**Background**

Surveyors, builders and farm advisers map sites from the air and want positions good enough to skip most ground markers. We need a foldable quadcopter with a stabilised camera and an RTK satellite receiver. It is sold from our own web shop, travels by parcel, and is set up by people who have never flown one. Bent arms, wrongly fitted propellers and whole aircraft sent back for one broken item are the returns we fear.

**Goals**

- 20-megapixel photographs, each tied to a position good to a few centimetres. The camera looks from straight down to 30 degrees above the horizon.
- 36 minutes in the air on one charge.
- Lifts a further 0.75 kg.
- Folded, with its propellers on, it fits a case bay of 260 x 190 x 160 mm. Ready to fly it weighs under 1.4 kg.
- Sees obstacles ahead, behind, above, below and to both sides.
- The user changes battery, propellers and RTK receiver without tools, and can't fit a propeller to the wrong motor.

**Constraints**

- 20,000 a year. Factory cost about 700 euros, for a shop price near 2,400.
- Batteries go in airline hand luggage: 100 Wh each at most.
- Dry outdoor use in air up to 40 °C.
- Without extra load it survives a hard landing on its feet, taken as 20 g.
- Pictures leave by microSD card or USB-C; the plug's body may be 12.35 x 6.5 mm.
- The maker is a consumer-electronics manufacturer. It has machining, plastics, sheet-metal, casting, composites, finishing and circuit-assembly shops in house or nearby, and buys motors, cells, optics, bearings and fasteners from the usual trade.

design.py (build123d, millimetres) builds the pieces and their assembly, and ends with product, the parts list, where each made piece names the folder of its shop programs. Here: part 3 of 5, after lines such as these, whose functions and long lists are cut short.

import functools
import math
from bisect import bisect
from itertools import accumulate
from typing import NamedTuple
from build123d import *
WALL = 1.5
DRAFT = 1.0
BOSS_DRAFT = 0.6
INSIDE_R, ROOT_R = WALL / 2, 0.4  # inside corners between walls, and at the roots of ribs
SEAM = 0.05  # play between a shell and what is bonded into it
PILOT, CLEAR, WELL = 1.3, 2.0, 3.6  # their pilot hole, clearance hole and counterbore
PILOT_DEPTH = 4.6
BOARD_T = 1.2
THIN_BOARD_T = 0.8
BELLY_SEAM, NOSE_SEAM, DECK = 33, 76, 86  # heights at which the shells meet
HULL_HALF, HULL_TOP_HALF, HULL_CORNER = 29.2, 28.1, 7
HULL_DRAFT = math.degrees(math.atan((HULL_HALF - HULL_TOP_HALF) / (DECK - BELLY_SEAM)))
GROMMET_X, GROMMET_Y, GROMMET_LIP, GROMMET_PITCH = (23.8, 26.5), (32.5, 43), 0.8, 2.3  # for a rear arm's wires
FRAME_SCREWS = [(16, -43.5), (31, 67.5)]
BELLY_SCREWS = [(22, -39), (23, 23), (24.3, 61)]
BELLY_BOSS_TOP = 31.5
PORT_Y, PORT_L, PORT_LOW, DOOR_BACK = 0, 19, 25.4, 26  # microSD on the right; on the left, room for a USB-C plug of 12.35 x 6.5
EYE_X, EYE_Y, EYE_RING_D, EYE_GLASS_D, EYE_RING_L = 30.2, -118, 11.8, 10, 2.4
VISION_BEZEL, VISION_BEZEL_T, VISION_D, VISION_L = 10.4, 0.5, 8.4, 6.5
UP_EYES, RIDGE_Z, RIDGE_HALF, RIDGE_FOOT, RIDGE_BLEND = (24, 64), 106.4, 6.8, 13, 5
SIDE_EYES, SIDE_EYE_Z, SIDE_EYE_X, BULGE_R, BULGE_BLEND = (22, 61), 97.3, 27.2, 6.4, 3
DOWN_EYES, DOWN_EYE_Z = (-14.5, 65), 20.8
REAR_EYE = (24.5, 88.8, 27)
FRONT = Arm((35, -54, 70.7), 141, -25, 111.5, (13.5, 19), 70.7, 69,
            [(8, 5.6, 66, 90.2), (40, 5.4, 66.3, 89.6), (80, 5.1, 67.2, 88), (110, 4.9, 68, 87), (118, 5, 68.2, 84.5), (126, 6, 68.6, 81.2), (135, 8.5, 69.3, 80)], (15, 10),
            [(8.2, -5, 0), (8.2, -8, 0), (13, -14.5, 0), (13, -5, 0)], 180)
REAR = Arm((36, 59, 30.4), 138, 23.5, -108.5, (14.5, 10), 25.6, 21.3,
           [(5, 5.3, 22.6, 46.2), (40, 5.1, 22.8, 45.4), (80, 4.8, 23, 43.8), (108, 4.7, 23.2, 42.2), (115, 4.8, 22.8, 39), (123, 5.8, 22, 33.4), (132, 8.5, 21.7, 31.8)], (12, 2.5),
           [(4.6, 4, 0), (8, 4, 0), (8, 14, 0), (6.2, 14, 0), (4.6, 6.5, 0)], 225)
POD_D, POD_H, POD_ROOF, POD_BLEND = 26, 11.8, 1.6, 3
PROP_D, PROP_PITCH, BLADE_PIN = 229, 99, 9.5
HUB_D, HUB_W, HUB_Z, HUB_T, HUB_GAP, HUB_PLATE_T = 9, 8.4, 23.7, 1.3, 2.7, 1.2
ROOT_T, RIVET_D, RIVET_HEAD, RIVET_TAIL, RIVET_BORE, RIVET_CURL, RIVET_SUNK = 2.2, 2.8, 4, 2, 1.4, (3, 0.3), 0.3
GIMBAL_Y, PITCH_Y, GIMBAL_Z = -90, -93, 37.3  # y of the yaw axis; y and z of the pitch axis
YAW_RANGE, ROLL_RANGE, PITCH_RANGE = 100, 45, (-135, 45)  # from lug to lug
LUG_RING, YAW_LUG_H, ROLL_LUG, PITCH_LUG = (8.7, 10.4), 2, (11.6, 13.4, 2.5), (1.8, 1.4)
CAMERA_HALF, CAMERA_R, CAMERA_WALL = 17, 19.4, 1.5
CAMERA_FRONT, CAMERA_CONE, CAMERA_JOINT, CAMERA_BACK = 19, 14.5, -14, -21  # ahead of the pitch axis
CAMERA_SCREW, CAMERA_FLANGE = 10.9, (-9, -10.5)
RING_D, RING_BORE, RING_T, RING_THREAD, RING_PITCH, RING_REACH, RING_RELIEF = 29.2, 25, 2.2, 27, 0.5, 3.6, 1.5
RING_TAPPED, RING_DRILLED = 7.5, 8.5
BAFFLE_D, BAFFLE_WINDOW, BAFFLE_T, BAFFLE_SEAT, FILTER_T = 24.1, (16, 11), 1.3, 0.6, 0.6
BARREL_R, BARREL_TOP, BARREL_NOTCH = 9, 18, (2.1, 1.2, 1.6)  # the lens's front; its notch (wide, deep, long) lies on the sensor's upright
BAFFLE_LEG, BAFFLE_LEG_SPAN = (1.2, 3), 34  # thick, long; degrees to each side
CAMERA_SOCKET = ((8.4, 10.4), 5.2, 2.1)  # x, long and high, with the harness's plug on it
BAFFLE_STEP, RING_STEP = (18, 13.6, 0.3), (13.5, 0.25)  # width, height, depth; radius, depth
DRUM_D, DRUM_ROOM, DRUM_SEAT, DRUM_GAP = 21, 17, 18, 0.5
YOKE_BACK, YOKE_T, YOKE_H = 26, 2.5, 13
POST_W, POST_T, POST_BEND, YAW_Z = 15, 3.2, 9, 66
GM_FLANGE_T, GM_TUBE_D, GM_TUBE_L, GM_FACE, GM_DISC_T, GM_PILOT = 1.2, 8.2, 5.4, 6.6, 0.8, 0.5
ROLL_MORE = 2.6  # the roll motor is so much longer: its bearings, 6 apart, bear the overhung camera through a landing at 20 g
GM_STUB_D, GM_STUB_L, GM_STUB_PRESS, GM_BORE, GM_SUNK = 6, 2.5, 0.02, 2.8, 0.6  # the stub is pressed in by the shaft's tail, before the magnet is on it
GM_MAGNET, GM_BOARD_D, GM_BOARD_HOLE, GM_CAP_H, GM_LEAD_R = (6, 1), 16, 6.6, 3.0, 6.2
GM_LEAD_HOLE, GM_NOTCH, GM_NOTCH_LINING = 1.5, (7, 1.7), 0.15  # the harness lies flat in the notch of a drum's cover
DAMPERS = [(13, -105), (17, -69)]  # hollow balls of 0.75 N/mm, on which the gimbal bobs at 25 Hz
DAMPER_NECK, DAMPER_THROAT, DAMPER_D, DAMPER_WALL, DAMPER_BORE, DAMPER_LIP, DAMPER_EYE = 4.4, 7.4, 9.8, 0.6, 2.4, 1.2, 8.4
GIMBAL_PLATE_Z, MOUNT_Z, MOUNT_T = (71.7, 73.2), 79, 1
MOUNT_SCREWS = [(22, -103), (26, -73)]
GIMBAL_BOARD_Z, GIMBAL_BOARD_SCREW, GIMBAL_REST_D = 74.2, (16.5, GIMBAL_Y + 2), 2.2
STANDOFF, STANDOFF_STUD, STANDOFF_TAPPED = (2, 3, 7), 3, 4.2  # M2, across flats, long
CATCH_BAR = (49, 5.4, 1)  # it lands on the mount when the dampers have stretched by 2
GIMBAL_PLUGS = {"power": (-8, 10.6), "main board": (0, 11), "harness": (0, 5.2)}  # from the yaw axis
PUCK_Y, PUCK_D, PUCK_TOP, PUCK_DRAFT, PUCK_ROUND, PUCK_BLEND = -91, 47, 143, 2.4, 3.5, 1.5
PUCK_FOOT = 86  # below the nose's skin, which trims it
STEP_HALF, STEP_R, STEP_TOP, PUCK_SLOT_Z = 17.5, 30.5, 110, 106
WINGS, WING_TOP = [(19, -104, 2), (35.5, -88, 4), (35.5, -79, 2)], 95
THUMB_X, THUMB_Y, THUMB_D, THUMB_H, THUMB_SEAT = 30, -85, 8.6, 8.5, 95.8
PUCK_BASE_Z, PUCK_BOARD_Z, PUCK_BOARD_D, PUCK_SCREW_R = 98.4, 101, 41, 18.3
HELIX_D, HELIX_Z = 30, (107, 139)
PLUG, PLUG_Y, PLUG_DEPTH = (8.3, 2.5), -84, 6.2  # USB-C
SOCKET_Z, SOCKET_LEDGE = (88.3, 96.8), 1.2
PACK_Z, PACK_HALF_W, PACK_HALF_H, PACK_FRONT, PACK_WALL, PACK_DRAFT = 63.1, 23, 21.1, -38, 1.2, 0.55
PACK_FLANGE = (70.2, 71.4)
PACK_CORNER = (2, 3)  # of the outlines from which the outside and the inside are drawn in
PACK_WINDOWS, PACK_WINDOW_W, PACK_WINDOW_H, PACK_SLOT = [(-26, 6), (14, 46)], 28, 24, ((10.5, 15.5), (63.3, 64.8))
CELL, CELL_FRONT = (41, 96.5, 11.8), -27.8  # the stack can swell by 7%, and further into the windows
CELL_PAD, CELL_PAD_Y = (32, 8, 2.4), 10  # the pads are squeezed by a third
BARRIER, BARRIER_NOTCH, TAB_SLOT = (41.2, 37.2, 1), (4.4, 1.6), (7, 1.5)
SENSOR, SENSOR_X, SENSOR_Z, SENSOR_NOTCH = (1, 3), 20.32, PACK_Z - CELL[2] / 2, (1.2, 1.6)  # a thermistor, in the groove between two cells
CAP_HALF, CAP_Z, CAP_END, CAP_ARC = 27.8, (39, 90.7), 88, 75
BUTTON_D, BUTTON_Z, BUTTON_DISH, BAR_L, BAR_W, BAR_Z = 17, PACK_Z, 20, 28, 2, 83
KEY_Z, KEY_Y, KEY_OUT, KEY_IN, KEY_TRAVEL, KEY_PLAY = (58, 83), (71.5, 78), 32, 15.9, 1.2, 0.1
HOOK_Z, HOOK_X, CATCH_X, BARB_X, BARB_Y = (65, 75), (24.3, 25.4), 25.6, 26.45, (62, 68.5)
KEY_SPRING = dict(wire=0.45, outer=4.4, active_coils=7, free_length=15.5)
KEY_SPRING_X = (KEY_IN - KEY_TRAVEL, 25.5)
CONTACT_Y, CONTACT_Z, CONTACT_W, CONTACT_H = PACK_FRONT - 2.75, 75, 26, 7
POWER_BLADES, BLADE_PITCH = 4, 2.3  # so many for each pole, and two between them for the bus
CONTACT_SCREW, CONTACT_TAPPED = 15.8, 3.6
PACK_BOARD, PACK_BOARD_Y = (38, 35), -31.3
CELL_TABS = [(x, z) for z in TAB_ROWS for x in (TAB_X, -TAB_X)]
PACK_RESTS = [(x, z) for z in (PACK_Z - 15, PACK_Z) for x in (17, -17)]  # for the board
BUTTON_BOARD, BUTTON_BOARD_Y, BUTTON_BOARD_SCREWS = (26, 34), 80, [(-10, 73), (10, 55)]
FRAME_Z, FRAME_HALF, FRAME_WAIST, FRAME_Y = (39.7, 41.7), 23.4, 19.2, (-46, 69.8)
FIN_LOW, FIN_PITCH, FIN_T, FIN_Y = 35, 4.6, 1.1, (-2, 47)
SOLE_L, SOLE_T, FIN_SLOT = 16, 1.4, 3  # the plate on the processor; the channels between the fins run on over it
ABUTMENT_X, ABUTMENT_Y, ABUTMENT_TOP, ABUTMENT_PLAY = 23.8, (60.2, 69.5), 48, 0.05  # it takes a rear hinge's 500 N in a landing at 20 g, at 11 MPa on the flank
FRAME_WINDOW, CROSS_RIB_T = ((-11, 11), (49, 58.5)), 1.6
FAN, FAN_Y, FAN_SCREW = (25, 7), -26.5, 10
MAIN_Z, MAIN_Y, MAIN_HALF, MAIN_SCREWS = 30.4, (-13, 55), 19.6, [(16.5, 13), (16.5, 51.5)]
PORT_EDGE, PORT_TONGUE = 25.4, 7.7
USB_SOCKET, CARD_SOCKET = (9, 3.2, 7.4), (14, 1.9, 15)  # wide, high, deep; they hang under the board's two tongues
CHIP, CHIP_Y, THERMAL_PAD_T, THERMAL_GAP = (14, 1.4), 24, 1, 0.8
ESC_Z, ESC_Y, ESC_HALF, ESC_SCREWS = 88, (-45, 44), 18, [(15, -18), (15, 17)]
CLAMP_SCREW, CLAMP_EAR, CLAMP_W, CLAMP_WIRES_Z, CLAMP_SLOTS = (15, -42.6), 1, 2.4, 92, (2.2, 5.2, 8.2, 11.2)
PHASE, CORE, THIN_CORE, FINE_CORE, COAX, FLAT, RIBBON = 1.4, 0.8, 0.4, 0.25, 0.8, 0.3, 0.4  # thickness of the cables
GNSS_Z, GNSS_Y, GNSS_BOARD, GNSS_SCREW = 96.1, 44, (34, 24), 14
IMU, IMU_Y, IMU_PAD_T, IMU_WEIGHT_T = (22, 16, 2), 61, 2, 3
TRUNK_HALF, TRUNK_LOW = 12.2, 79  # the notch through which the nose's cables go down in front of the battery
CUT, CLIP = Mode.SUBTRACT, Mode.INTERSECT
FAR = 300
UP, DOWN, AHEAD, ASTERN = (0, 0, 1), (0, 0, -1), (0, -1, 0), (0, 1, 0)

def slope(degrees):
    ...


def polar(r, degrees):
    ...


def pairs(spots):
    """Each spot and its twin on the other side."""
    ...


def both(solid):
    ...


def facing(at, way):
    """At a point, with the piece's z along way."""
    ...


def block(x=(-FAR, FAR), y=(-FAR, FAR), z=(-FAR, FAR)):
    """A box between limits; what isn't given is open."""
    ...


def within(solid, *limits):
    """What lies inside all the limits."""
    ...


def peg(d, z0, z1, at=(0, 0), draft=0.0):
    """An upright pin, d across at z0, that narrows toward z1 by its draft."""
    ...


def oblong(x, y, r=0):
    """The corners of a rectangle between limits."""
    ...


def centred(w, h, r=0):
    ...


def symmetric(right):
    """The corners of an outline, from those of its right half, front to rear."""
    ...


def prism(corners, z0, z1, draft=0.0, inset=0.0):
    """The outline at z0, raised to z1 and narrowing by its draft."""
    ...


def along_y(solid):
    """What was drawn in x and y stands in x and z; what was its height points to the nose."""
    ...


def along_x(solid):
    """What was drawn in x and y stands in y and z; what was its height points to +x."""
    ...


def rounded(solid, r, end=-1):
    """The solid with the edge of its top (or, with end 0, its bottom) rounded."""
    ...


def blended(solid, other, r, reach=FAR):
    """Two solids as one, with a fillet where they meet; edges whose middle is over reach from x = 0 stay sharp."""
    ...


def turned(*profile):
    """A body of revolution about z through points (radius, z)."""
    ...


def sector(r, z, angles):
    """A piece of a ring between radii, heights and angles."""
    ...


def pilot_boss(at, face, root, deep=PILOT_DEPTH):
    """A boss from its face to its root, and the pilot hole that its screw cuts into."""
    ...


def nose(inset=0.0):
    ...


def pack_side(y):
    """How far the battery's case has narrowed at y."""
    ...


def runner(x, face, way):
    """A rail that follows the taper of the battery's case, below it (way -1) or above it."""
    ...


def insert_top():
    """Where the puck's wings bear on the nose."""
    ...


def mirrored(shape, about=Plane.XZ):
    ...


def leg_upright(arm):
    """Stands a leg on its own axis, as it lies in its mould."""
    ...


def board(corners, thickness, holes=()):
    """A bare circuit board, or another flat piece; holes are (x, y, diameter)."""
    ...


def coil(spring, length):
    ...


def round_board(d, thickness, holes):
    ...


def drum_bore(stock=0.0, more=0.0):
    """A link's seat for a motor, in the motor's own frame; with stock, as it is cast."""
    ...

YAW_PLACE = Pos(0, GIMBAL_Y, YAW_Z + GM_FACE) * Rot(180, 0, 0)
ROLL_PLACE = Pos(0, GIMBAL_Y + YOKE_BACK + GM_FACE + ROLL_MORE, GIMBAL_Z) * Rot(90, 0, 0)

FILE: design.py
PITCH_PLACES = [Pos(side * (CAMERA_HALF + GM_FACE), PITCH_Y, GIMBAL_Z) * Rot(0, -90 * side, 0) for side in (1, -1)]
DRUM_L = GM_FACE + GM_SUNK - DRUM_GAP


def both_ways(corners, half, draft):
    """An outline raised to both sides of a die's parting."""
    return prism(corners, 0, half, draft).fuse(prism(corners, 0, -half, draft))


def make_gimbal_base(cast=False):
    """Hangs in the four dampers and carries the yaw motor and the gimbal's board."""
    low, high = GIMBAL_PLATE_Z
    with BuildPart() as base:
        with BuildSketch(Plane.XY.offset(low)):
            (x0, y0), (x1, y1) = DAMPERS
            Polygon((x0, y0), (GIMBAL_BOARD_SCREW[0] + 3, GIMBAL_Y), (x1, y1), (-x1, y1), (-GIMBAL_BOARD_SCREW[0] - 3, GIMBAL_Y), (-x0, y0), align=None)
            with Locations(*pairs(DAMPERS)):
                Circle(DAMPER_EYE / 2)
                Circle(DAMPER_NECK / 2, mode=CUT)
            with Locations((0, GIMBAL_Y + 15.5)):
                SlotOverall(18, 5, mode=CUT)
        extrude(amount=high - low)
        add(peg(DRUM_D + 0.4, low, high - DRUM_L, (0, GIMBAL_Y), 2))
        add([peg(4.4, GIMBAL_BOARD_Z, low, at, -2) for at in pairs([GIMBAL_BOARD_SCREW])])
        add(peg(GIMBAL_REST_D, GIMBAL_BOARD_Z, low, GIMBAL_PLUGS["power"], -2).moved(Pos(0, GIMBAL_Y)))  # backs the board where it is plugged
        add(drum_bore(cast).moved(YAW_PLACE), mode=CUT)
        lug = sector(LUG_RING, (high - DRUM_L - YAW_LUG_H, high - DRUM_L + 0.1), (225, 315))  # stops the yaw arm
        add(lug.cut(*both(block((-POST_W / 2, POST_W / 2), (0, FAR)).rotate(Axis.Z, YAW_RANGE))).moved(Pos(0, GIMBAL_Y)))
        if not cast:
            add([peg(STANDOFF[0], low - 1, GIMBAL_BOARD_Z, at) for at in pairs([GIMBAL_BOARD_SCREW])], mode=CUT)  # M2
    return base.part


YAW_RIBBON_Y, POST_Y = GIMBAL_Y + 16, GIMBAL_Y + YOKE_BACK + DRUM_GAP + 0.3


def make_yaw_arm(cast=False):
    back, top = POST_Y, YAW_Z - 0.1
    side = [(GIMBAL_Y, top - YOKE_T, 0), (back, top - YOKE_T, POST_BEND - 2.5), (back, GIMBAL_Z + 5, 0), (back + POST_T, GIMBAL_Z + 5, 0), (back + POST_T, top, POST_BEND), (GIMBAL_Y, top, 0)]
    with BuildPart() as arm:
        add(along_x(both_ways(side, POST_W / 2, 1.5)))
        pad = both_ways(oblong((GIMBAL_Y - POST_W, GIMBAL_Y + POST_W), (top - YOKE_T - 0.1, YAW_Z)), POST_W, 1.5)
        add(within(peg(POST_W + 1.5, YAW_Z + 1, top - 2 * YOKE_T, (0, GIMBAL_Y)), along_x(pad)))
        face = DRUM_L + ROLL_MORE - GM_SUNK
        add(peg(DRUM_D, -GM_SUNK, face).moved(ROLL_PLACE))
        crown = [(-DRUM_D, -DRUM_D, 0), (DRUM_D, -DRUM_D, 0), (DRUM_D, face - 0.3, 0), (0, face, 0), (-DRUM_D, face - 0.3, 0)]
        add(block((-DRUM_D, DRUM_D), (-DRUM_D, DRUM_D / 2 + 0.5), (face - 1, face + 3)).cut(along_y(prism(crown, -30, 30))).moved(ROLL_PLACE), mode=CUT)
        add(drum_bore(cast, ROLL_MORE).moved(ROLL_PLACE), mode=CUT)
        flank = [((z - YOKE_H / 2 / math.cos(math.radians(ROLL_RANGE))) / slope(ROLL_RANGE), GIMBAL_Z + z, 0) for z in ROLL_LUG[:2]]
        add(along_y(prism(symmetric(flank), -back - 0.5, ROLL_LUG[2] - back)))  # stops the yoke
        if not cast:
            add([peg(GM_STUB_D, top - 4, YAW_Z, (0, GIMBAL_Y)), peg(GM_BORE, top - 4, YAW_Z, (0, YAW_RIBBON_Y))], mode=CUT)
    return arm.part


YOKE_ARM_X, YOKE_RIBBON_Y = CAMERA_HALF + DRUM_GAP + 3.4, GIMBAL_Y + 13.5


def make_yoke(cast=False):
    back, out = GIMBAL_Y + YOKE_BACK, YOKE_ARM_X + YOKE_T
    outer = [(out, PITCH_Y + 8.6, 0), (out, back - 10, 4), (out - 10, back, 4)]
    inner = [(YOKE_ARM_X, PITCH_Y + 8.6, 0), (YOKE_ARM_X, back - 11, 1.5), (out - 11, back - YOKE_T, 1.5)]
    outline = inner[::-1] + outer + [(-x, y, r) for x, y, r in outer[::-1] + inner]
    with BuildPart() as yoke:
        add(both_ways(outline, YOKE_H / 2, 1.5).moved(Pos(0, 0, GIMBAL_Z)))
        for place in PITCH_PLACES:
            add(peg(DRUM_D, -GM_SUNK, DRUM_L - GM_SUNK).moved(place))
        gap = CAMERA_HALF + DRUM_GAP
        add(both_ways(oblong((-gap, gap), (PITCH_Y - 15, PITCH_Y + 12)), DRUM_D, -1.5).moved(Pos(0, 0, GIMBAL_Z)), mode=CUT)
        for pitch, way in zip(PITCH_RANGE, (1, -1)):  # the camera's lugs run in a notch of each drum
            end, wide = PITCH_Y - sum(LUG_RING) / 2 * math.sin(math.radians(pitch)) - PITCH_LUG[0] / 2 + 0.17, CAMERA_HALF + PITCH_LUG[1] + 0.1
            add(prism(oblong((-wide, wide), (end, PITCH_Y + 12)), GIMBAL_Z, GIMBAL_Z + way * DRUM_D, -1.5), mode=CUT)
        add([drum_bore(cast).moved(place) for place in PITCH_PLACES], mode=CUT)
        if not cast:
            add(along_y(peg(GM_STUB_D, -back - 1, -back + 4, (0, GIMBAL_Z))), mode=CUT)
            add(along_x(peg(GM_BORE, YOKE_ARM_X - 1, out + 1, (YOKE_RIBBON_Y, GIMBAL_Z))), mode=CUT)
    return yoke.part


# ---------------------------------------------------------------- camera: the pitch axis is x, and the lens looks up z
def camera_form(z0, z1, inset=0.0, draft=DRAFT):
    """A round with four flats."""
    return within(peg(2 * (CAMERA_R - inset), z0, z1, draft=draft), prism(centred(2 * CAMERA_HALF, 2 * CAMERA_HALF), z0, z1, draft, inset))


def camera_screws():
    return pairs([(CAMERA_SCREW, CAMERA_SCREW), (CAMERA_SCREW, -CAMERA_SCREW)])


def camera_room(inset):
    front = CAMERA_FRONT - RING_REACH - 0.6 + CAMERA_WALL - inset
    return within(camera_form(CAMERA_JOINT - 1, front, inset - 0.05, 1.3), turned((0, -20), (22, -20), (22, CAMERA_CONE - 3 - inset), (RING_BORE / 2, CAMERA_FRONT + 2.5 - 2 * inset), (0, 30)))


def make_camera_housing(cast=False):
    with BuildPart() as housing:
        add([camera_form(0, CAMERA_FRONT), camera_form(0, CAMERA_JOINT, draft=0.6)])
        add(turned((0, -20), (CAMERA_R + 3, -20), (CAMERA_R + 3, CAMERA_CONE - 3.6), (RING_D / 2, CAMERA_FRONT), (0, CAMERA_FRONT)), mode=CLIP)
        add(both(along_x(peg(PITCH_LUG[0], CAMERA_HALF - 1, CAMERA_HALF + PITCH_LUG[1], (-sum(LUG_RING) / 2, 0)))))
        add(camera_room(CAMERA_WALL), mode=CUT)
        boss = prism(oblong((CAMERA_SCREW * math.sqrt(2) - 1.9, CAMERA_R + 3), (-1.9, 1.9), 1.8), CAMERA_FLANGE[0], CAMERA_FRONT, -1.5 * DRAFT)
        inside = [boss.rotate(Axis.Z, 45 + 90 * k) for k in range(4)]
        inside += both(prism(oblong((CAMERA_HALF - GM_STUB_L, CAMERA_HALF), (-4.8, 4.8), 0.8), -4.8, CAMERA_FRONT, -DRAFT))  # carry the pivots
        add(within(Compound(inside), camera_room(CAMERA_WALL / 2)))
        add(peg(RING_THREAD - 1.6, CAMERA_CONE - 3, CAMERA_FRONT + 1, draft=2), mode=CUT)
        if not cast:
            add([peg(RING_THREAD, CAMERA_FRONT - RING_TAPPED, CAMERA_FRONT + 1), peg(RING_THREAD - RING_PITCH, CAMERA_FRONT - RING_DRILLED, CAMERA_FRONT)], mode=CUT)
            add([along_x(peg(GM_STUB_D, -20, 20)), *[peg(1.6, CAMERA_FLANGE[0], CAMERA_FLANGE[0] + 5, at) for at in camera_screws()]], mode=CUT)
    return housing.part


def back_form(inset):
    narrow = (CAMERA_JOINT * -1) * slope(0.6)
    taper = turned((0, CAMERA_BACK + inset), (13.5 - inset / 2, CAMERA_BACK + inset), (CAMERA_R + 1 - inset, CAMERA_JOINT - 1 + inset / 2), (CAMERA_R + 1 - inset, 0), (0, 0))
    return within(camera_form(CAMERA_JOINT + inset, CAMERA_BACK, narrow + inset, 2), taper)


CAMERA_HEAD_Z = CAMERA_JOINT - 0.5


def make_camera_back():
    with BuildPart() as back:
        add(back_form(0))
        add(back_form(CAMERA_WALL), mode=CUT)
        add(within(Compound([peg(5.6, CAMERA_JOINT, CAMERA_BACK, at, -2) for at in camera_screws()]), back_form(CAMERA_WALL / 2)))
        for at in camera_screws():
            add(peg(3.9, CAMERA_JOINT, CAMERA_FLANGE[1], at, 2))  # clamps the camera unit
            add([peg(3.3, CAMERA_HEAD_Z, CAMERA_BACK - 1, at, -3), peg(1.8, CAMERA_HEAD_Z - 1, 0, at)], mode=CUT)
    return back.part


def make_camera_unit():
    """Lens with iris and focus drive, on the mount of its 1-inch sensor and the sensor's board.."""
    with BuildPart() as unit:
        with BuildSketch(Plane.XY.offset(CAMERA_FLANGE[1])):
            RectangleRounded(2 * CAMERA_SCREW + 4, 2 * CAMERA_SCREW + 4, 2.6)
            with Locations(*camera_screws()):
                Circle(0.9, mode=CUT)
        extrude(amount=CAMERA_FLANGE[0] - CAMERA_FLANGE[1])
        add([block((-7.5, 7.5), (-11, 11), (CAMERA_FLANGE[1] - 4, CAMERA_FLANGE[1])), prism(centred(19, 17, 3), CAMERA_FLANGE[0], -2)])
        add(turned((0, -3), (9.5, -3), (9.5, 3), (11, 3), (11, 11), (BARREL_R, 11), (BARREL_R, BARREL_TOP), (6.5, BARREL_TOP), (5, 16.5), (0, 17.4)))
        wide, deep, long = BARREL_NOTCH
        add(block((-wide / 2, wide / 2), (BARREL_R - deep, FAR), (BARREL_TOP - long, FAR)), mode=CUT)
        x, long, high = CAMERA_SOCKET
        add(block(x, (-long / 2, long / 2), (CAMERA_FLANGE[1] - high, CAMERA_FLANGE[1])))
    return unit.part


def make_lens_cover():
    """The ring that screws into the camera's front, M27 x 0.5, and comes off over the baffle; its shoulder lies on z = 0."""
    r, bore, thread, (step, deep) = RING_D / 2, RING_BORE / 2, RING_THREAD / 2, RING_STEP
    with BuildPart() as ring:
        with BuildSketch(Plane.XZ):
            Polygon((thread - 1.3, -RING_REACH), (thread - 0.3, -RING_REACH), (thread, 0.3 - RING_REACH), (thread, -RING_RELIEF), (thread - 0.8 * RING_PITCH, -RING_RELIEF), (thread - 0.8 * RING_PITCH, 0), (r, 0),
                    (r, RING_T - 0.5), (r - 0.5, RING_T), (step + deep, RING_T), (step, RING_T - deep),  # a step for the face's groove
                    (bore + 0.4, RING_T - deep), (bore, RING_T - deep - 0.4), (bore, BAFFLE_SEAT), (thread - 1.3, BAFFLE_SEAT), align=None)
        revolve(axis=Axis.Z)
    return ring.part


def make_baffle():
    """Black mask that frames the filter. Two legs centre it on the lens, and a key in the lens's notch sets its window level with the sensor."""
    (thick, long), (wide, deep, _), stand = BAFFLE_LEG, BARREL_NOTCH, BARREL_TOP - CAMERA_FRONT - BAFFLE_SEAT
    with BuildPart() as baffle:
        with BuildSketch():
            Circle(BAFFLE_D / 2)
            RectangleRounded(*BAFFLE_WINDOW, 0.6, mode=CUT)
        extrude(amount=BAFFLE_T)
        with BuildSketch(Plane.XY.offset(BAFFLE_T)):
            RectangleRounded(*BAFFLE_STEP[:2], 1.2)
        extrude(amount=-BAFFLE_STEP[2], mode=CUT)
        for a in (90, 270):
            span, inside = (a - BAFFLE_LEG_SPAN, a + BAFFLE_LEG_SPAN), BARREL_R + SEAM
            add([sector((inside, inside + thick), (0.1 - long, 0), span), sector((BARREL_R - 0.7, inside), (stand, 0), span)])
        add(block((SEAM - wide / 2, wide / 2 - SEAM), (BARREL_R - deep + 0.5, BARREL_R + 0.3), (0.1 - long, stand)))
    return baffle.part


def make_filter():
    with BuildPart() as glass:
        with BuildSketch():
            RectangleRounded(BAFFLE_WINDOW[0] + 1.4, BAFFLE_WINDOW[1] + 1.4, 0.6)
        extrude(amount=FILTER_T)
    return glass.part


def damper_hollow():
    """The ball's inside; the core is stripped out through the wide throat."""
    plate, mount = GIMBAL_PLATE_Z[1] - GIMBAL_PLATE_Z[0], MOUNT_Z - GIMBAL_PLATE_Z[0]
    bore, throat, floor, top = DAMPER_BORE / 2, DAMPER_THROAT / 2 - DAMPER_WALL, plate + 0.4 + DAMPER_WALL, mount + MOUNT_T + DAMPER_LIP
    with BuildPart() as hollow:
        with BuildSketch(Plane.XZ):
            with BuildLine():
                Polyline((DAMPER_NECK / 2 + 0.3, floor), (bore, floor), (bore, -DAMPER_LIP), (0, -DAMPER_LIP), (0, top), (throat, top), (throat, mount - 0.4), (throat + 0.4, mount - 0.7))
                ThreePointArc((throat + 0.4, mount - 0.7), (DAMPER_D / 2 - DAMPER_WALL, (plate + mount) / 2), (DAMPER_NECK / 2 + 0.3, floor))
            make_face()
        revolve(axis=Axis.Z)
    return hollow.part


def make_damper():
    """Its lower groove begins at z = 0."""
    neck_r, throat = DAMPER_NECK / 2, DAMPER_THROAT / 2
    plate, mount = GIMBAL_PLATE_Z[1] - GIMBAL_PLATE_Z[0], MOUNT_Z - GIMBAL_PLATE_Z[0]
    top = mount + MOUNT_T + DAMPER_LIP
    with BuildPart() as damper:
        with BuildSketch(Plane.XZ):
            with BuildLine():
                Polyline((neck_r + 0.5, plate + 0.4), (neck_r + 0.5, plate), (neck_r, plate), (neck_r, 0), (neck_r + 1, 0), (neck_r + 0.7, -DAMPER_LIP), (0, -DAMPER_LIP), (0, top),
                         (throat + 0.7, top), (throat + 1, mount + MOUNT_T), (throat, mount + MOUNT_T), (throat, mount), (throat + 0.5, mount), (throat + 0.5, mount - 0.4))
                ThreePointArc((throat + 0.5, mount - 0.4), (DAMPER_D / 2, (plate + mount) / 2), (neck_r + 0.5, plate + 0.4))
            make_face()
        revolve(axis=Axis.Z)
        add(damper_hollow(), mode=CUT)
    return damper.part


MOUNT_OUTLINE = symmetric([(17, -110.5, 4), (25.3, -106.5, 3.5), (29.5, -69, 3.5), (22, -63.5, 3)])
MOUNT_WINDOW = oblong((-20, 20), (-99.5, -75), 4)  # 1.8 clear of the standoffs


def make_gimbal_mount():
    with BuildPart() as mount:
        add(prism(MOUNT_OUTLINE, 0, MOUNT_T))
        add(prism(MOUNT_WINDOW, 0, MOUNT_T), mode=CUT)
        with Locations(*pairs(DAMPERS)):
            Cylinder(DAMPER_THROAT / 2, 4 * MOUNT_T, mode=CUT)
        with Locations(*pairs(MOUNT_SCREWS)):
            Cylinder(CLEAR / 2, 4 * MOUNT_T, mode=CUT)
    return mount.part


STANDOFF_Z = GIMBAL_BOARD_Z + THIN_BOARD_T
CATCH_Z = STANDOFF_Z + STANDOFF[2]


def make_standoff():
    """Clamps the gimbal's board and carries the catch bar; its stud points down from z = 0."""
    d, flats, long = STANDOFF
    with BuildPart() as standoff:
        with BuildSketch():
            RegularPolygon(flats / 2, 6, major_radius=False, rotation=30)
        extrude(amount=long)
        add(peg(d, 0, -STANDOFF_STUD))
        add(peg(d, long, long - STANDOFF_TAPPED), mode=CUT)
    return standoff.part


CATCH_OUTLINE, CATCH_HOLES = centred(*CATCH_BAR[:2], 1.5), pairs([(GIMBAL_BOARD_SCREW[0], 0, STANDOFF[0] + 0.2)])


def make_catch_bar():
    """Spans the mount's window, so that the gimbal can neither overstretch its dampers nor fall out of them."""
    return board(CATCH_OUTLINE, CATCH_BAR[2], CATCH_HOLES)


GIMBAL_BOARD = symmetric([(5, -12, 1), (8.5, -8.5, 1), (20, -8.5, 2), (20, 14, 2)])  # 1.5 clear of the dampers
GIMBAL_BOARD_HOLES = [(0, 0, GM_BORE + 0.7), (0, -GM_LEAD_R, GM_LEAD_HOLE), *[(x, y - GIMBAL_Y, STANDOFF[0] + 0.2) for x, y in pairs([GIMBAL_BOARD_SCREW])]]


def make_gimbal_board():
    return board(GIMBAL_BOARD, THIN_BOARD_T, GIMBAL_BOARD_HOLES)


# ---------------------------------------------------------------- RTK puck
def puck_room(inset):
    """All that lies so far inside the puck's surface."""
    foot = PUCK_D + 2 * (WING_TOP - PUCK_FOOT) * slope(PUCK_DRAFT)
    dome = rounded(peg(foot - 2 * inset, PUCK_FOOT - inset, PUCK_TOP - inset, (0, PUCK_Y), PUCK_DRAFT), PUCK_ROUND - inset)
    step = within(rounded(peg(2 * (STEP_R - inset) + 1, PUCK_FOOT - inset, STEP_TOP - inset, (0, PUCK_Y), PUCK_DRAFT), 2 - inset),
                  prism(oblong((-STEP_HALF - 0.4, STEP_HALF + 0.4), (PUCK_Y, PUCK_Y + 40)), PUCK_FOOT - inset, STEP_TOP, 1.5, inset))
    return blended(dome, step.solid(), 0 if inset else PUCK_BLEND).fuse(prism(symmetric(WINGS), WING_TOP - inset, PUCK_FOOT - inset, -2, inset))


def puck_screws():
    return [(x, PUCK_Y + y) for x, y in (polar(PUCK_SCREW_R, a) for a in (30, 150, 270))]


def puck_slots(way):
    """Two air slots in the dome's front (way -1) or the step's back."""
    reach = (PUCK_Y + way * 17, PUCK_Y + way * 35)
    return both(along_y(prism(oblong((1.5, 13), (PUCK_SLOT_Z - 0.6, PUCK_SLOT_Z + 0.6), 0.5), -reach[0], -reach[1], -BOSS_DRAFT)))


def make_puck_dome():
    with BuildPart() as dome:
        add(puck_room(0))
        add(puck_room(WALL), mode=CUT)
        for x, y in puck_screws():
            boss, pilot = pilot_boss((x, y), PUCK_BOARD_Z + BOARD_T, PUCK_TOP, PILOT_DEPTH + 0.4)
            web = prism(oblong((PUCK_SCREW_R, PUCK_D / 2), (-0.5, 0.5)), PUCK_BOARD_Z + BOARD_T, PUCK_TOP, -BOSS_DRAFT)
            add(within(boss.fuse(web.moved(Pos(0, PUCK_Y) * Rot(0, 0, math.degrees(math.atan2(y - PUCK_Y, x))))), puck_room(WALL / 2)))
            add(pilot, mode=CUT)
        add(nose(-SEAM), mode=CUT)
        add(both(peg(THUMB_D - 0.6, THUMB_SEAT, WING_TOP - 0.5, (THUMB_X, THUMB_Y), -2)) + both(peg(6, insert_top(), WING_TOP - 0.5, (THUMB_X, THUMB_Y), -2)))
        add(both(peg(3.3, insert_top() - 1, THUMB_SEAT + 1, (THUMB_X, THUMB_Y))) + puck_slots(1) + puck_slots(-1), mode=CUT)
    return dome.part


def make_puck_base():
    with BuildPart() as base:
        with BuildSketch(Plane((0, PUCK_Y, PUCK_BASE_Z))):
            Circle(PUCK_BOARD_D / 2 + 1)
        extrude(amount=WALL)
        for at in puck_screws():
            add(peg(4.2, PUCK_BASE_Z + WALL, PUCK_BOARD_Z, at, DRAFT))
            add(peg(CLEAR, PUCK_BASE_Z, PUCK_BOARD_Z, at), mode=CUT)
        add(prism(centred(PLUG[0] + 0.4, PLUG[1] + 0.4, 1.2), PUCK_BASE_Z - 1, PUCK_BOARD_Z).moved(Pos(0, PLUG_Y)), mode=CUT)
    return base.part


PUCK_BOARD_HOLES = [(x, y - PUCK_Y, CLEAR) for x, y in puck_screws()]


def make_rtk_board():
    return round_board(PUCK_BOARD_D, BOARD_T, PUCK_BOARD_HOLES)


def make_helix():
    """Four-arm helix on a hollow former, standing on its four feed pins."""
    foot = PUCK_BOARD_Z + BOARD_T
    with BuildPart() as antenna:
        add(turned((0, HELIX_Z[0]), (HELIX_D / 2, HELIX_Z[0]), (HELIX_D / 2, HELIX_Z[1]), (HELIX_D / 2 - 0.6, HELIX_Z[1]), (HELIX_D / 2 - 0.6, HELIX_Z[0] + 1), (0, HELIX_Z[0] + 1)))
        add([peg(1.6, foot, HELIX_Z[0], polar(HELIX_D / 2 - 1.5, 90 * k)) for k in range(4)])
    return antenna.part


def make_puck_plug():
    with BuildPart() as plug:
        add(prism(centred(*PLUG, 1.2), SOCKET_Z[1] - PLUG_DEPTH, PUCK_BOARD_Z))
    return plug.part


def make_puck_socket():
    with BuildPart() as socket:
        add(prism(centred(PLUG[0] + 1.6, PLUG[1] + 1.6, 1.4), *SOCKET_Z))
        add(prism(centred(PLUG[0] + 0.06, PLUG[1] + 0.06, 1.2), SOCKET_Z[1] - PLUG_DEPTH - SEAM, PUCK_BASE_Z), mode=CUT)
    return socket.part


THUMB_REACH, THUMB_CORE = 8, (5, 7.3)


def make_thumbscrew():
    """The steel screw, M3 x 8, whose knurled head the knob is moulded round; the head's underside lies on z = 0."""
    with BuildPart() as core:
        add(turned((0, -THUMB_REACH), (1.2, -THUMB_REACH), (1.5, 0.3 - THUMB_REACH), (1.5, 0), (THUMB_CORE[0] / 2, 0), (THUMB_CORE[0] / 2, THUMB_CORE[1]), (0, THUMB_CORE[1])))
    return core.part


def make_thumb_knob():
    with BuildPart() as knob:
        with BuildSketch(Plane.XY.offset(0.2)):
            Circle(THUMB_D / 2)
        extrude(amount=THUMB_H / 2, taper=DRAFT)
        add([peg(1, 0, THUMB_H, polar(THUMB_D / 2 + 0.15, 22.5 * (k + 0.5)), -DRAFT) for k in range(16)], mode=CUT)
        add(peg(THUMB_D - 1, THUMB_H / 2, THUMB_H, draft=2))
        add([peg(THUMB_CORE[0], 0, THUMB_CORE[1]), peg(THUMB_CORE[0] - 0.8, THUMB_CORE[1], THUMB_H + 1, draft=-10)], mode=CUT)
    return knob.part


def make_insert():
    with BuildPart() as insert:
        add(turned((1.5, -4), (2, -4), (2, 0), (1.5, 0)))
    return insert.part


# ---------------------------------------------------------------- battery
def case_form(inset, rear):
    corners = oblong((-PACK_HALF_W, PACK_HALF_W), (PACK_Z - PACK_HALF_H, PACK_Z + PACK_HALF_H), PACK_CORNER[bool(inset)])
    form = prism(corners, -rear, -PACK_FRONT - inset, PACK_DRAFT, inset + pack_side(rear))
    return along_y(rounded(form, PACK_WALL / 2) if inset else form)


def cap_outline():
    return [(-CAP_HALF, CAP_Z[0], 8), (CAP_HALF, CAP_Z[0], 8), (CAP_HALF, CAP_Z[1], 3), (-CAP_HALF, CAP_Z[1], 3)]


def contact_block(y0, y1, inset=0.0):
    return block((-CONTACT_W / 2 + inset, CONTACT_W / 2 - inset), (y0, y1), (CONTACT_Z - CONTACT_H / 2 + inset, CONTACT_Z + CONTACT_H / 2 - inset))


def case_windows():
    """The openings of the case's four sides: top, bottom, left and right."""
    lid = [oblong((-PACK_WINDOW_W / 2, PACK_WINDOW_W / 2), y, 3) for y in PACK_WINDOWS]
    slots = [oblong([side * x for x in PACK_SLOT[0]], PACK_SLOT[1], 0.6) for side in (1, -1)]
    flank = [along_x(prism(oblong(y, (PACK_Z - PACK_WINDOW_H / 2, PACK_Z + PACK_WINDOW_H / 2), 3), PACK_HALF_W - 2.5, PACK_HALF_W + 1, -3)) for y in PACK_WINDOWS]
    return [[prism(outline, PACK_Z + way * (PACK_HALF_H - 2.5), PACK_Z + way * (PACK_HALF_H + 1), -3) for outline in outlines] for way, outlines in ((1, lid + slots), (-1, lid))] + [
        flank, [window.mirror(Plane.YZ) for window in flank]]


def make_battery_case():
    with BuildPart() as case:
        add(blended(case_form(0, sum(PACK_FLANGE) / 2), along_y(prism(cap_outline(), -PACK_FLANGE[1], -PACK_FLANGE[0])), PACK_WALL / 2))
        add(along_y(prism(cap_outline(), -PACK_FLANGE[1], -PACK_FLANGE[1] - 1.2, 2, WALL + 0.1)).cut(
            along_y(prism(cap_outline(), -PACK_FLANGE[1], -PACK_FLANGE[1] - 2, 0, WALL + 1.2)), block(z=(CAP_Z[0] + 3, CAP_Z[1] - 4))))  # locates the cap
        add(case_form(PACK_WALL, PACK_FLANGE[1] + 0.1), mode=CUT)
        add(contact_block(PACK_FRONT - 1, PACK_FRONT + 2, -0.1), mode=CUT)
        add(both(along_y(peg(1.8, 1 - PACK_FRONT, -PACK_FRONT - 2, (CONTACT_SCREW, CONTACT_Z)))), mode=CUT)
        add([along_y(peg(2.4, -PACK_BOARD_Y + BOARD_T, -PACK_FRONT - 0.5, at, -DRAFT)) for at in PACK_RESTS])
        ledges = [oblong((PACK_BOARD[0] / 2 + 0.3, PACK_HALF_W - 1.5), (PACK_Z + z - 0.5, PACK_Z + z + 0.5)) for z in (-14, -2.5, 5, 14)]  # the cells' barrier bears on these
        ledges += [oblong((x - 0.5, x + 0.5), (PACK_Z + way * (PACK_BOARD[1] / 2 + 0.3), PACK_Z + way * (PACK_HALF_H - 1.5))) for x in (4, 13) for way in (1, -1)]
        add([twin for ledge in ledges for twin in both(along_y(prism(ledge, BARRIER[2] - CELL_FRONT, -PACK_FRONT - 0.5, -BOSS_DRAFT)))])
        add([window for windows in case_windows() for window in windows], mode=CUT)
        add(both(block((HOOK_X[0] - KEY_TRAVEL - 0.05, FAR), (PACK_FLANGE[0] - 1, PACK_FLANGE[1] + 1), (HOOK_Z[0] - 0.2, HOOK_Z[1] + 0.2))), mode=CUT)
    return case.part


def cap_room_of(inset):
    """All that lies so far inside the cap's surface."""
    sides = along_y(prism(cap_outline(), -PACK_FLANGE[1] + inset, -CAP_END - 1, DRAFT, inset))
    return within(sides, peg(2 * (CAP_ARC - inset), 0, 120, (0, CAP_END - CAP_ARC)))


def key_way(inset=0.0):
    return block((KEY_IN - KEY_TRAVEL - inset, FAR), (PACK_FLANGE[1] - 1, KEY_Y[1] + KEY_PLAY + inset), (KEY_Z[0] - KEY_PLAY - inset, KEY_Z[1] + KEY_PLAY + inset))


def light_bar_outline():
    return oblong((-BAR_L / 2, BAR_L / 2), (BAR_Z - BAR_W / 2, BAR_Z + BAR_W / 2), BAR_W / 2 - 0.1)


KEY_MID = (sum(KEY_Y) / 2, sum(KEY_Z) / 2)
KEY_FLANGE = 1.2


def make_battery_cap():
    face = -PACK_FLANGE[1]
    with BuildPart() as cap:
        add(cap_room_of(0))
        fillet(cap.faces().sort_by(Axis.Y)[-1].edges(), 1.8)
        room = cap_room_of(WALL).solid()
        add(room.fillet(INSIDE_R, room.faces().sort_by(Axis.Y)[-1].edges()), mode=CUT)
        # for each key: guides behind, above and below it, and a wall that stops it, seats its spring and backs the cells' barrier
        stop, reach = KEY_SPRING_X[0], (KEY_SPRING_X[0] - 0.5, CAP_HALF - 0.6)
        ribs = [along_y(prism(oblong(reach, (z, z + 1)), -KEY_Y[1] - KEY_PLAY, -CAP_END, -BOSS_DRAFT)) for z in (KEY_Z[0] + 2, KEY_Z[1] - 3.5)]
        for end, way in zip(KEY_Z, (-1, 1)):
            guide = end + way * (KEY_FLANGE + KEY_PLAY + 0.05)
            ribs.append(along_y(prism(oblong(reach, (guide, guide + way)), face - 0.6, -CAP_END, -BOSS_DRAFT)))
        wall = along_y(prism(oblong((stop - 1.1, stop - 0.05), (PACK_Z - 17, KEY_Z[1] - 1.5), 0.3), face, -CAP_END, -BOSS_DRAFT))
        bosses = [pilot_boss(at, -BUTTON_BOARD_Y - THIN_BOARD_T, -CAP_END, PILOT_DEPTH + 0.2) for at in BUTTON_BOARD_SCREWS]
        for rib in [twin for rib in (wall, *ribs) for twin in both(rib)] + [along_y(boss) for boss, _ in bosses]:
            add(blended(cap.part.solid(), within(rib, cap_room_of(WALL / 2)).solid(), ROOT_R), mode=Mode.REPLACE)
        add([along_y(hole) for _, hole in bosses] + both(within(key_way(), block(x=(CAP_HALF - 2, FAR)))), mode=CUT)
        add([along_y(peg(BUTTON_D + 0.2, -CAP_END + 3, -CAP_END - 1, (0, BUTTON_Z))), along_y(prism(light_bar_outline(), -CAP_END + 4, -CAP_END - 1))], mode=CUT)
        add(along_y(turned((0, 0.9), (BUTTON_D / 2, 0.9), (BUTTON_DISH / 2 + 0.5, 0), (BUTTON_DISH / 2 + 0.5, -1), (0, -1)).moved(Pos(0, BUTTON_Z, -CAP_END))), mode=CUT)
    return cap.part


def make_key_left():
    """Latch key: a hollow pad for the finger, and an arm whose barb catches the bay's rib."""
    pad = oblong(KEY_Y, KEY_Z, 0.8)
    arm = [(HOOK_X[0], BARB_Y[0], 0), (HOOK_X[1] - 0.2, BARB_Y[0], 0), (BARB_X, BARB_Y[1] - 0.6, 0), (BARB_X, BARB_Y[1], 0), (HOOK_X[1], BARB_Y[1], 0),
           (HOOK_X[1], KEY_Y[0] + 0.5, 0), (HOOK_X[0], KEY_Y[0] + 0.5, 0)]
    with BuildPart() as key:
        add(rounded(along_x(prism(pad, KEY_IN, KEY_OUT, BOSS_DRAFT)).moved(Rot(0, -90, 0)), 0.6).moved(Rot(0, 90, 0)))
        add(prism(arm, *HOOK_Z))
        for z in (KEY_Z[0] - KEY_FLANGE, KEY_Z[1] - 0.5):  # stop against the cap's wall
            add(along_x(prism(oblong((KEY_Y[0] + 0.5, KEY_Y[1] - 0.5), (z, z + KEY_FLANGE + 0.5)), KEY_IN, CAP_HALF - WALL - 0.1, 0.52)))
        add(along_x(peg(KEY_SPRING["outer"] + 0.2, KEY_SPRING_X[1], KEY_IN - 1, KEY_MID, -BOSS_DRAFT)), mode=CUT)
        for z in ((KEY_Z[0] + 1.2, KEY_MID[1] - 3.5), (KEY_MID[1] + 3.5, KEY_Z[1] - 1.2)):
            add(along_x(prism(oblong((KEY_Y[0] + 1.2, KEY_Y[1] - 1.2), z, 0.5), KEY_IN - 0.1, KEY_OUT - 1.5, DRAFT)), mode=CUT)
        add(along_x(prism(oblong((KEY_Y[0] + 1.2, KEY_Y[1] - 1.2), (KEY_MID[1] - 2.3, KEY_MID[1] + 2.3), 0.5), KEY_OUT + 0.1, KEY_OUT - 1.2, DRAFT)), mode=CUT)
    return key.part


def make_key_right():
    return mirrored(make_key_left(), Plane.YZ)


def make_key_spring():
    return coil(KEY_SPRING, KEY_SPRING_X[1] - KEY_SPRING_X[0])


def button_peg(d, y0, y1, draft=0.0):
    return along_y(peg(d, -y0, -y1, (0, BUTTON_Z), draft))


BUTTON_FLANGE_Y = CAP_END - 3.1


def make_power_button():
    """An elastomer key, shut in between cap and board; its face gives under the finger, and its stem reaches the switch."""
    foot = BUTTON_BOARD_Y + THIN_BOARD_T
    with BuildPart() as button:
        add(within(button_peg(BUTTON_D, BUTTON_FLANGE_Y, CAP_END + 1), cap_room_of(0.1)))
        add([within(button_peg(BUTTON_D + 2, BUTTON_FLANGE_Y, CAP_END), cap_room_of(WALL)), button_peg(BUTTON_D, BUTTON_FLANGE_Y, foot, DRAFT)])
        add(button_peg(BUTTON_D - 2.4, foot, CAP_END - 1.6, DRAFT), mode=CUT)
        add(button_peg(2.6, foot + 2.4, CAP_END - 1.2, -2))
    return button.part


def make_light_bar():
    with BuildPart() as bar:
        add(within(along_y(prism(light_bar_outline(), -BUTTON_BOARD_Y - 3.5, -CAP_END - 1, inset=SEAM)), cap_room_of(0.05)))
    return bar.part

def make_cell():
    with BuildPart() as cell:
        Box(*CELL)
        fillet(cell.edges().filter_by(Axis.Y), 1.5)
    return cell.part


def barrier_outline():
    (w, h, _), (wide, deep) = BARRIER, BARRIER_NOTCH
    inner, low, high = w / 2 - SENSOR_NOTCH[0], *(SENSOR_Z - PACK_Z + way * SENSOR_NOTCH[1] / 2 for way in (-1, 1))
    return symmetric([(w / 2, -h / 2, 1), (w / 2, low, 0), (inner, low, 0), (inner, high, 0), (w / 2, high, 0), (w / 2, h / 2 - deep, 0),
                      (w / 2 - wide, h / 2 - deep, 0), (w / 2 - wide, h / 2, 0), (wide / 2, h / 2, 0), (wide / 2, h / 2 - deep, 0)])


def tab_slots():
    return [oblong((x - TAB_SLOT[0] / 2, x + TAB_SLOT[0] / 2), (z - PACK_Z - TAB_SLOT[1] / 2, z - PACK_Z + TAB_SLOT[1] / 2), 0.5) for x, z in CELL_TABS]


def make_cell_barrier():
    """Ends the stack and keeps it off the boards."""
    with BuildPart() as barrier:
        add(prism(barrier_outline(), 0, BARRIER[2]))
        add([prism(slot, 0, BARRIER[2]) for slot in tab_slots()], mode=CUT)
    return barrier.part


def make_pack_board():
    with BuildPart() as blank:
        add(board(centred(*PACK_BOARD, 1), BOARD_T))
        add([prism(slot, 0, BOARD_T) for slot in tab_slots()], mode=CUT)
    return blank.part


def make_cell_sensor():
    with BuildPart() as bead:
        Cylinder(SENSOR[0] / 2, SENSOR[1])
        fillet(bead.edges().filter_by(GeomType.CIRCLE), 0.4)
    return bead.part


def button_board_holes():
    return [(-x, z - BUTTON_BOARD_MID, CLEAR) for x, z in BUTTON_BOARD_SCREWS]


BUTTON_BOARD_MID = 68.5


def make_button_board():
    return board(centred(*BUTTON_BOARD, 1), THIN_BOARD_T, button_board_holes())


def blade_places():
    return [(k - POWER_BLADES - 0.5) * BLADE_PITCH for k in range(2 * POWER_BLADES + 2)]


def make_pack_receptacle():
    with BuildPart() as receptacle:
        add(contact_block(PACK_FRONT, PACK_BOARD_Y - BOARD_T))
        add(block((-CONTACT_SCREW - 2.4, CONTACT_SCREW + 2.4), (PACK_FRONT + PACK_WALL, PACK_BOARD_Y - BOARD_T), (CONTACT_Z - 2.4, CONTACT_Z + 2.4)))
        add(both(along_y(peg(1.6, -PACK_FRONT, -PACK_FRONT - PACK_WALL - CONTACT_TAPPED, (CONTACT_SCREW, CONTACT_Z)))), mode=CUT)  # M1.6, in brass inserts
        add([block((x - 0.32, x + 0.32), (PACK_FRONT, PACK_FRONT + 4.8), (CONTACT_Z - 2.4, CONTACT_Z + 2.4)) for x in blade_places()], mode=CUT)
    return receptacle.part


def make_blade_header():
    """Hangs from the motor board through the deck; its blades enter the battery."""
    with BuildPart() as header:
        add(block((1 - CONTACT_W / 2, CONTACT_W / 2 - 1), (CONTACT_Y - 2.45, CONTACT_Y + 2.45), (CONTACT_Z - CONTACT_H / 2, ESC_Z)))
        add([block((x - 0.3, x + 0.3), (PACK_FRONT - 1, PACK_FRONT + 4.2), (CONTACT_Z - 2, CONTACT_Z + 2)) for x in blade_places()])
    return header.part


# ---------------------------------------------------------------- inner frame, fan and boards
def fan_screws():
    return [(FAN_SCREW, FAN_Y - FAN_SCREW), (-FAN_SCREW, FAN_Y + FAN_SCREW)]


def chip_top():
    return MAIN_Z + BOARD_T + CHIP[1]


def fin_slots():
    """Where the channels cross the processor's plate, they are formed from above."""
    spans = [oblong(((k + 0.5) * FIN_PITCH - FIN_SLOT / 2, (k + 0.5) * FIN_PITCH + FIN_SLOT / 2), (CHIP_Y - SOLE_L / 2 - 0.5, CHIP_Y + SOLE_L / 2 + 0.5)) for k in range(-2, 2)]
    return [prism(span, chip_top() + THERMAL_GAP + SOLE_T, FRAME_Z[1] + 1, -2) for span in spans]


def make_frame():
    """Floor of the battery bay, heat sink of the processor and strut between the rear hinges; the fan blows along its fins, between the two long ones."""
    low, high = FRAME_Z
    (ear_x, ear_y), flank = FRAME_SCREWS[1], HULL_HALF - WALL - (high - BELLY_SEAM) * slope(HULL_DRAFT) - ABUTMENT_PLAY
    right = [(TRUNK_HALF, FRAME_Y[0] + 4, 1), (TRUNK_HALF, FRAME_Y[0], 1), (19.5, FRAME_Y[0], 1.5), (25, FRAME_Y[0] + 4, 2), (25, -35, 2), (FRAME_WAIST, -29, 2), (FRAME_WAIST, -10, 2), (FRAME_HALF, -6, 2),
             (FRAME_HALF, 19, 1), (25.4, 21, 1), (25.4, 25, 1), (FRAME_WAIST, 31, 2), (FRAME_WAIST, 54, 2), (flank + 0.1, ABUTMENT_Y[0] - 0.3, 1), (flank + 0.1, ear_y - 3.2, 1), (ear_x + 2.2, ear_y - 1.2, 1.5),
             (ear_x + 2.2, FRAME_Y[1], 1.5)]
    with BuildPart() as frame:
        add(prism(symmetric(right), low, high))
        add(both(runner(15, high, -1)))
        add(both(rounded(prism(oblong((ABUTMENT_X, flank), ABUTMENT_Y, 1), high, ABUTMENT_TOP, HULL_DRAFT), 0.6)))
        for half, y in (BELLY_SCREWS[2], (flank - 0.5, ear_y)):
            add(prism(oblong((-half, half), (y - CROSS_RIB_T / 2, y + CROSS_RIB_T / 2), 0.5), FIN_LOW, low + 0.1, -3))
        for k in range(-3, 4):
            start = {2: FAN_Y + FAN[0] / 2 + 0.6, 3: CHIP_Y + 4}.get(abs(k), FIN_Y[0])
            add(prism(oblong((k * FIN_PITCH - FIN_T / 2, k * FIN_PITCH + FIN_T / 2), (start, FIN_Y[1]), 0.5), FIN_LOW, low + 0.1, -3))
        half = 2 * FIN_PITCH + FIN_T / 2
        add(prism(oblong((-half, half), (CHIP_Y - SOLE_L / 2, CHIP_Y + SOLE_L / 2), 0.5), chip_top() + THERMAL_GAP, low + 0.1, -3))
        add(fin_slots(), mode=CUT)
        add([peg(4, MAIN_Z + BOARD_T, low + 0.1, at, -2) for at in pairs(MAIN_SCREWS)] + [peg(4, BELLY_BOSS_TOP, low + 0.1, at, -2) for at in pairs(BELLY_SCREWS)])
        add([peg(4, low - 1.5, low + 0.1, at, -2) for at in fan_screws()])
        add(prism(oblong(*FRAME_WINDOW, 3), low - 0.1, high + 0.1), mode=CUT)
    return frame.part


def frame_holes():
    """What is drilled into the frame: where, from which height up, how wide and how deep."""
    holes = [(at, MAIN_Z + BOARD_T, 1.6, 5.5) for at in pairs(MAIN_SCREWS)] + [(at, BELLY_BOSS_TOP, 1.6, 5.5) for at in pairs(BELLY_SCREWS)]
    return holes + [(at, FRAME_Z[0] - 1.5, 1.6, 3.5) for at in fan_screws()] + [(at, FRAME_Z[0], CLEAR, 2) for at in pairs(FRAME_SCREWS)]


def make_inner_frame():
    with BuildPart() as frame:
        add(make_frame())
        add([peg(d, z, z + deep, at) for at, z, d, deep in frame_holes()], mode=CUT)
    return frame.part


def make_fan_housing():
    """A radial blower; its back lies on z = 0, it draws from below and blows toward +y."""
    side, deep = FAN
    with BuildPart() as housing:
        add(prism(centred(side, side, 2.5), 0, -deep))
        add([peg(side - 3, -0.7, 0.7 - deep), block((-7, 9), (0, side), (-0.7, 0.7 - deep)), peg(16, -deep, -2)], mode=CUT)
        for x, y in fan_screws():
            add([peg(4, -1.5, -deep, (x, y - FAN_Y)), peg(1.8, 0, -deep, (x, y - FAN_Y))], mode=CUT)
            add(peg(4, 0, -1.5, (x, y - FAN_Y)).cut(peg(1.8, 0, -deep, (x, y - FAN_Y))))
    return housing.part


def make_fan_wheel():
    with BuildPart() as wheel:
        add([peg(10, -0.7, 1.6 - FAN[1]), peg(FAN[0] - 5, -1.1, -1.6)])
        with PolarLocations(8, 17):
            add(block((-1.9, 1.9), (-0.25, 0.25), (-1.3, 1.2 - FAN[1])))
    return wheel.part


MAIN_OUTLINE = symmetric([(MAIN_HALF, MAIN_Y[0], 1), (MAIN_HALF, PORT_Y - PORT_TONGUE - 0.8, 0.6), (PORT_EDGE, PORT_Y - PORT_TONGUE, 0.6), (PORT_EDGE, PORT_Y + PORT_TONGUE, 0.6),
                          (MAIN_HALF, PORT_Y + PORT_TONGUE + 0.8, 0.6), (MAIN_HALF, MAIN_Y[1], 1)])
MAIN_HOLES = [(x, y, 1.8) for x, y in pairs(MAIN_SCREWS)]
ESC_OUTLINE = oblong((-ESC_HALF, ESC_HALF), ESC_Y, 1.5)
ESC_HOLES = [(x, y, CLEAR) for x, y in pairs(ESC_SCREWS + [CLAMP_SCREW])]
GNSS_HOLES = [(x, y, CLEAR) for x, y in pairs([(GNSS_SCREW, 0)])]


def make_main_board():
    return board(MAIN_OUTLINE, BOARD_T, MAIN_HOLES)


def make_usb_socket():
    """Its top lies on z = 0, and its mouth at x = 0 faces +x."""
    wide, high, deep = USB_SOCKET
    with BuildPart() as socket:
        add(along_x(prism(centred(wide, high, 1.3), -deep, 0)).moved(Pos(0, 0, -high / 2)))
        add(along_x(prism(centred(PLUG[0] + 0.1, PLUG[1] + 0.1, 1.1), 1 - deep, 1)).moved(Pos(0, 0, -high / 2)), mode=CUT)
        add(block((0.5 - deep, -1), (-3.35, 3.35), (-high / 2 - 0.35, 0.35 - high / 2)))
    return socket.part


def make_card_socket():
    """Its top lies on z = 0, and its mouth at x = 0 faces -x."""
    wide, high, deep = CARD_SOCKET
    with BuildPart() as socket:
        add(block((0, deep), (-wide / 2, wide / 2), (-high, 0)))
        add(block((-1, deep - 0.5), (-5.6, 5.6), (-1.4, -0.4)), mode=CUT)
    return socket.part


def make_motor_board():
    return board(ESC_OUTLINE, BOARD_T, ESC_HOLES)


def make_wire_clamp():
    """Bridges the header's pins; its slots pinch the front arms' wires, so that folding doesn't work their solder joints."""
    (x, y), foot = CLAMP_SCREW, ESC_Z + BOARD_T
    with BuildPart() as clamp:
        add(prism(oblong((1.9 - x, x - 1.9), (y - CLAMP_W / 2, y + CLAMP_W / 2)), foot + CLAMP_EAR - 0.1, CLAMP_WIRES_Z + PHASE / 2 + 0.2))
        add(both(prism(oblong((x - 3.4, x + 2.1), (y - 2.1, y + 2.1), 1.5), foot, foot + CLAMP_EAR)))
        add(both(peg(CLEAR, foot, foot + CLAMP_EAR, CLAMP_SCREW)), mode=CUT)
        for at, wide in zip(CLAMP_SLOTS, (PHASE, PHASE, PHASE, 2 * CORE)):
            add(both(block((at - 0.45 * wide, at + 0.45 * wide), z=(CLAMP_WIRES_Z - PHASE / 2, FAR))), mode=CUT)
    return clamp.part


def grommet_holes():
    """Three for the motor's wires, and one for the lamp's pair."""
    return [((sum(GROMMET_X) / 2, sum(GROMMET_Y) / 2 + (k - 1.5) * GROMMET_PITCH), d) for k, d in enumerate((PHASE, PHASE, PHASE, 2 * CORE))]


def make_wire_grommet():
    """Is slid over a rear arm's wires, snaps into the deck and grips them."""
    low, lips = DECK - WALL, (GROMMET_Y[0] - GROMMET_LIP, GROMMET_Y[1] + GROMMET_LIP)
    with BuildPart() as grommet:
        add([block(GROMMET_X, GROMMET_Y, (low, DECK)), block(GROMMET_X, lips, (DECK, DECK + GROMMET_LIP))])
        add(block((GROMMET_X[0] + 0.6, GROMMET_X[1] - 0.6), lips, (low - GROMMET_LIP, low)))
        add([peg(d, low - 1, DECK + 1, at) for at, d in grommet_holes()], mode=CUT)
    return grommet.part


def make_gnss_board():
    return board(centred(*GNSS_BOARD, 1.5), BOARD_T, GNSS_HOLES)


def slab(w, long, high):
    with BuildPart() as part:
        with BuildSketch():
            Rectangle(w, long)
        extrude(amount=high)
    return part.part


def make_processor():
    return slab(CHIP[0], CHIP[0], CHIP[1])


def make_thermal_pad():
    return slab(CHIP[0], CHIP[0], THERMAL_PAD_T)


def make_cell_pad():
    return slab(*CELL_PAD)


def inertial_layer(thickness):
    with BuildPart() as layer:
        with BuildSketch():
            RectangleRounded(*IMU)
        extrude(amount=thickness)
    return layer.part


def make_inertial_pad():
    return inertial_layer(IMU_PAD_T)


def make_inertial_weight():
    """With the foam under it, it keeps the rotors' hum from the gyroscope."""
    return inertial_layer(IMU_WEIGHT_T)


def make_inertial_board():
    return inertial_layer(THIN_BOARD_T)


def make_patch_antenna():
    return slab(15, 15, 4)


# ---------------------------------------------------------------- where everything stands
ARMS = [("front left", FRONT, 1), ("front right", FRONT, -1), ("rear left", REAR, 1), ("rear right", REAR, -1)]
ANTICLOCKWISE = (False, True, True, False)
STOW = [(90, -90), (90, -90), (74, -109), (109, -74)]  # how far each blade swings to lie along its arm


def arm_place(arm, side):
    return Pos(side * arm.hinge[0], arm.hinge[1]) * Rot(0, 0, arm.angle if side > 0 else 180 - arm.angle)


ROOTS = [arm_place(arm, side) for _, arm, side in ARMS]
KNUCKLES = [root * Pos(0, 0, arm.hinge[2]) for root, (_, arm, _) in zip(ROOTS, ARMS)]
PODS = [root * Pos(arm.length, 0, arm.pod) for root, (_, arm, _) in zip(ROOTS, ARMS)]
MOTORS = [place * Pos(0, 0, POD_H) for place in PODS]
ROTORS = [place * Rot(0, 0, 90) for place in MOTORS]
LEGS = [root * Pos(arm.length, 0) * leg_upright(arm).inverse() for root, (_, arm, _) in zip(ROOTS, ARMS)]
PIVOTS = [[rotor * Rot(0, 0, a) * Pos(BLADE_PIN, 0, HUB_Z + HUB_T + HUB_GAP - ROOT_T / 2) for a in (0, 180)] for rotor in ROTORS]
CARTRIDGES, LONGER = [YAW_PLACE, ROLL_PLACE, *PITCH_PLACES], (0, ROLL_MORE, 0, 0)  # yaw, roll, pitch, idler
OUTPUTS = [place * Pos(0, 0, more) for place, more in zip(CARTRIDGES, LONGER)]
CAMERA_PLACE = Pos(0, PITCH_Y, GIMBAL_Z) * Rot(90, 0, 0)
EYES = [facing((x, EYE_Y + EYE_RING_L, NOSE_SEAM), AHEAD) for x in (EYE_X, -EYE_X)]
VISION = [eye * Pos(0, 0, -VISION_BEZEL_T) for eye in EYES] + [facing((0, y, RIDGE_Z), UP) for y in UP_EYES]
VISION += [facing((side * (SIDE_EYE_X - 0.05), y, SIDE_EYE_Z), (side, 0, 0)) for y in SIDE_EYES for side in (1, -1)]
VISION += [facing((0, y, DOWN_EYE_Z), DOWN) for y in DOWN_EYES] + [facing(at, ASTERN) for at in pairs([REAR_EYE])]
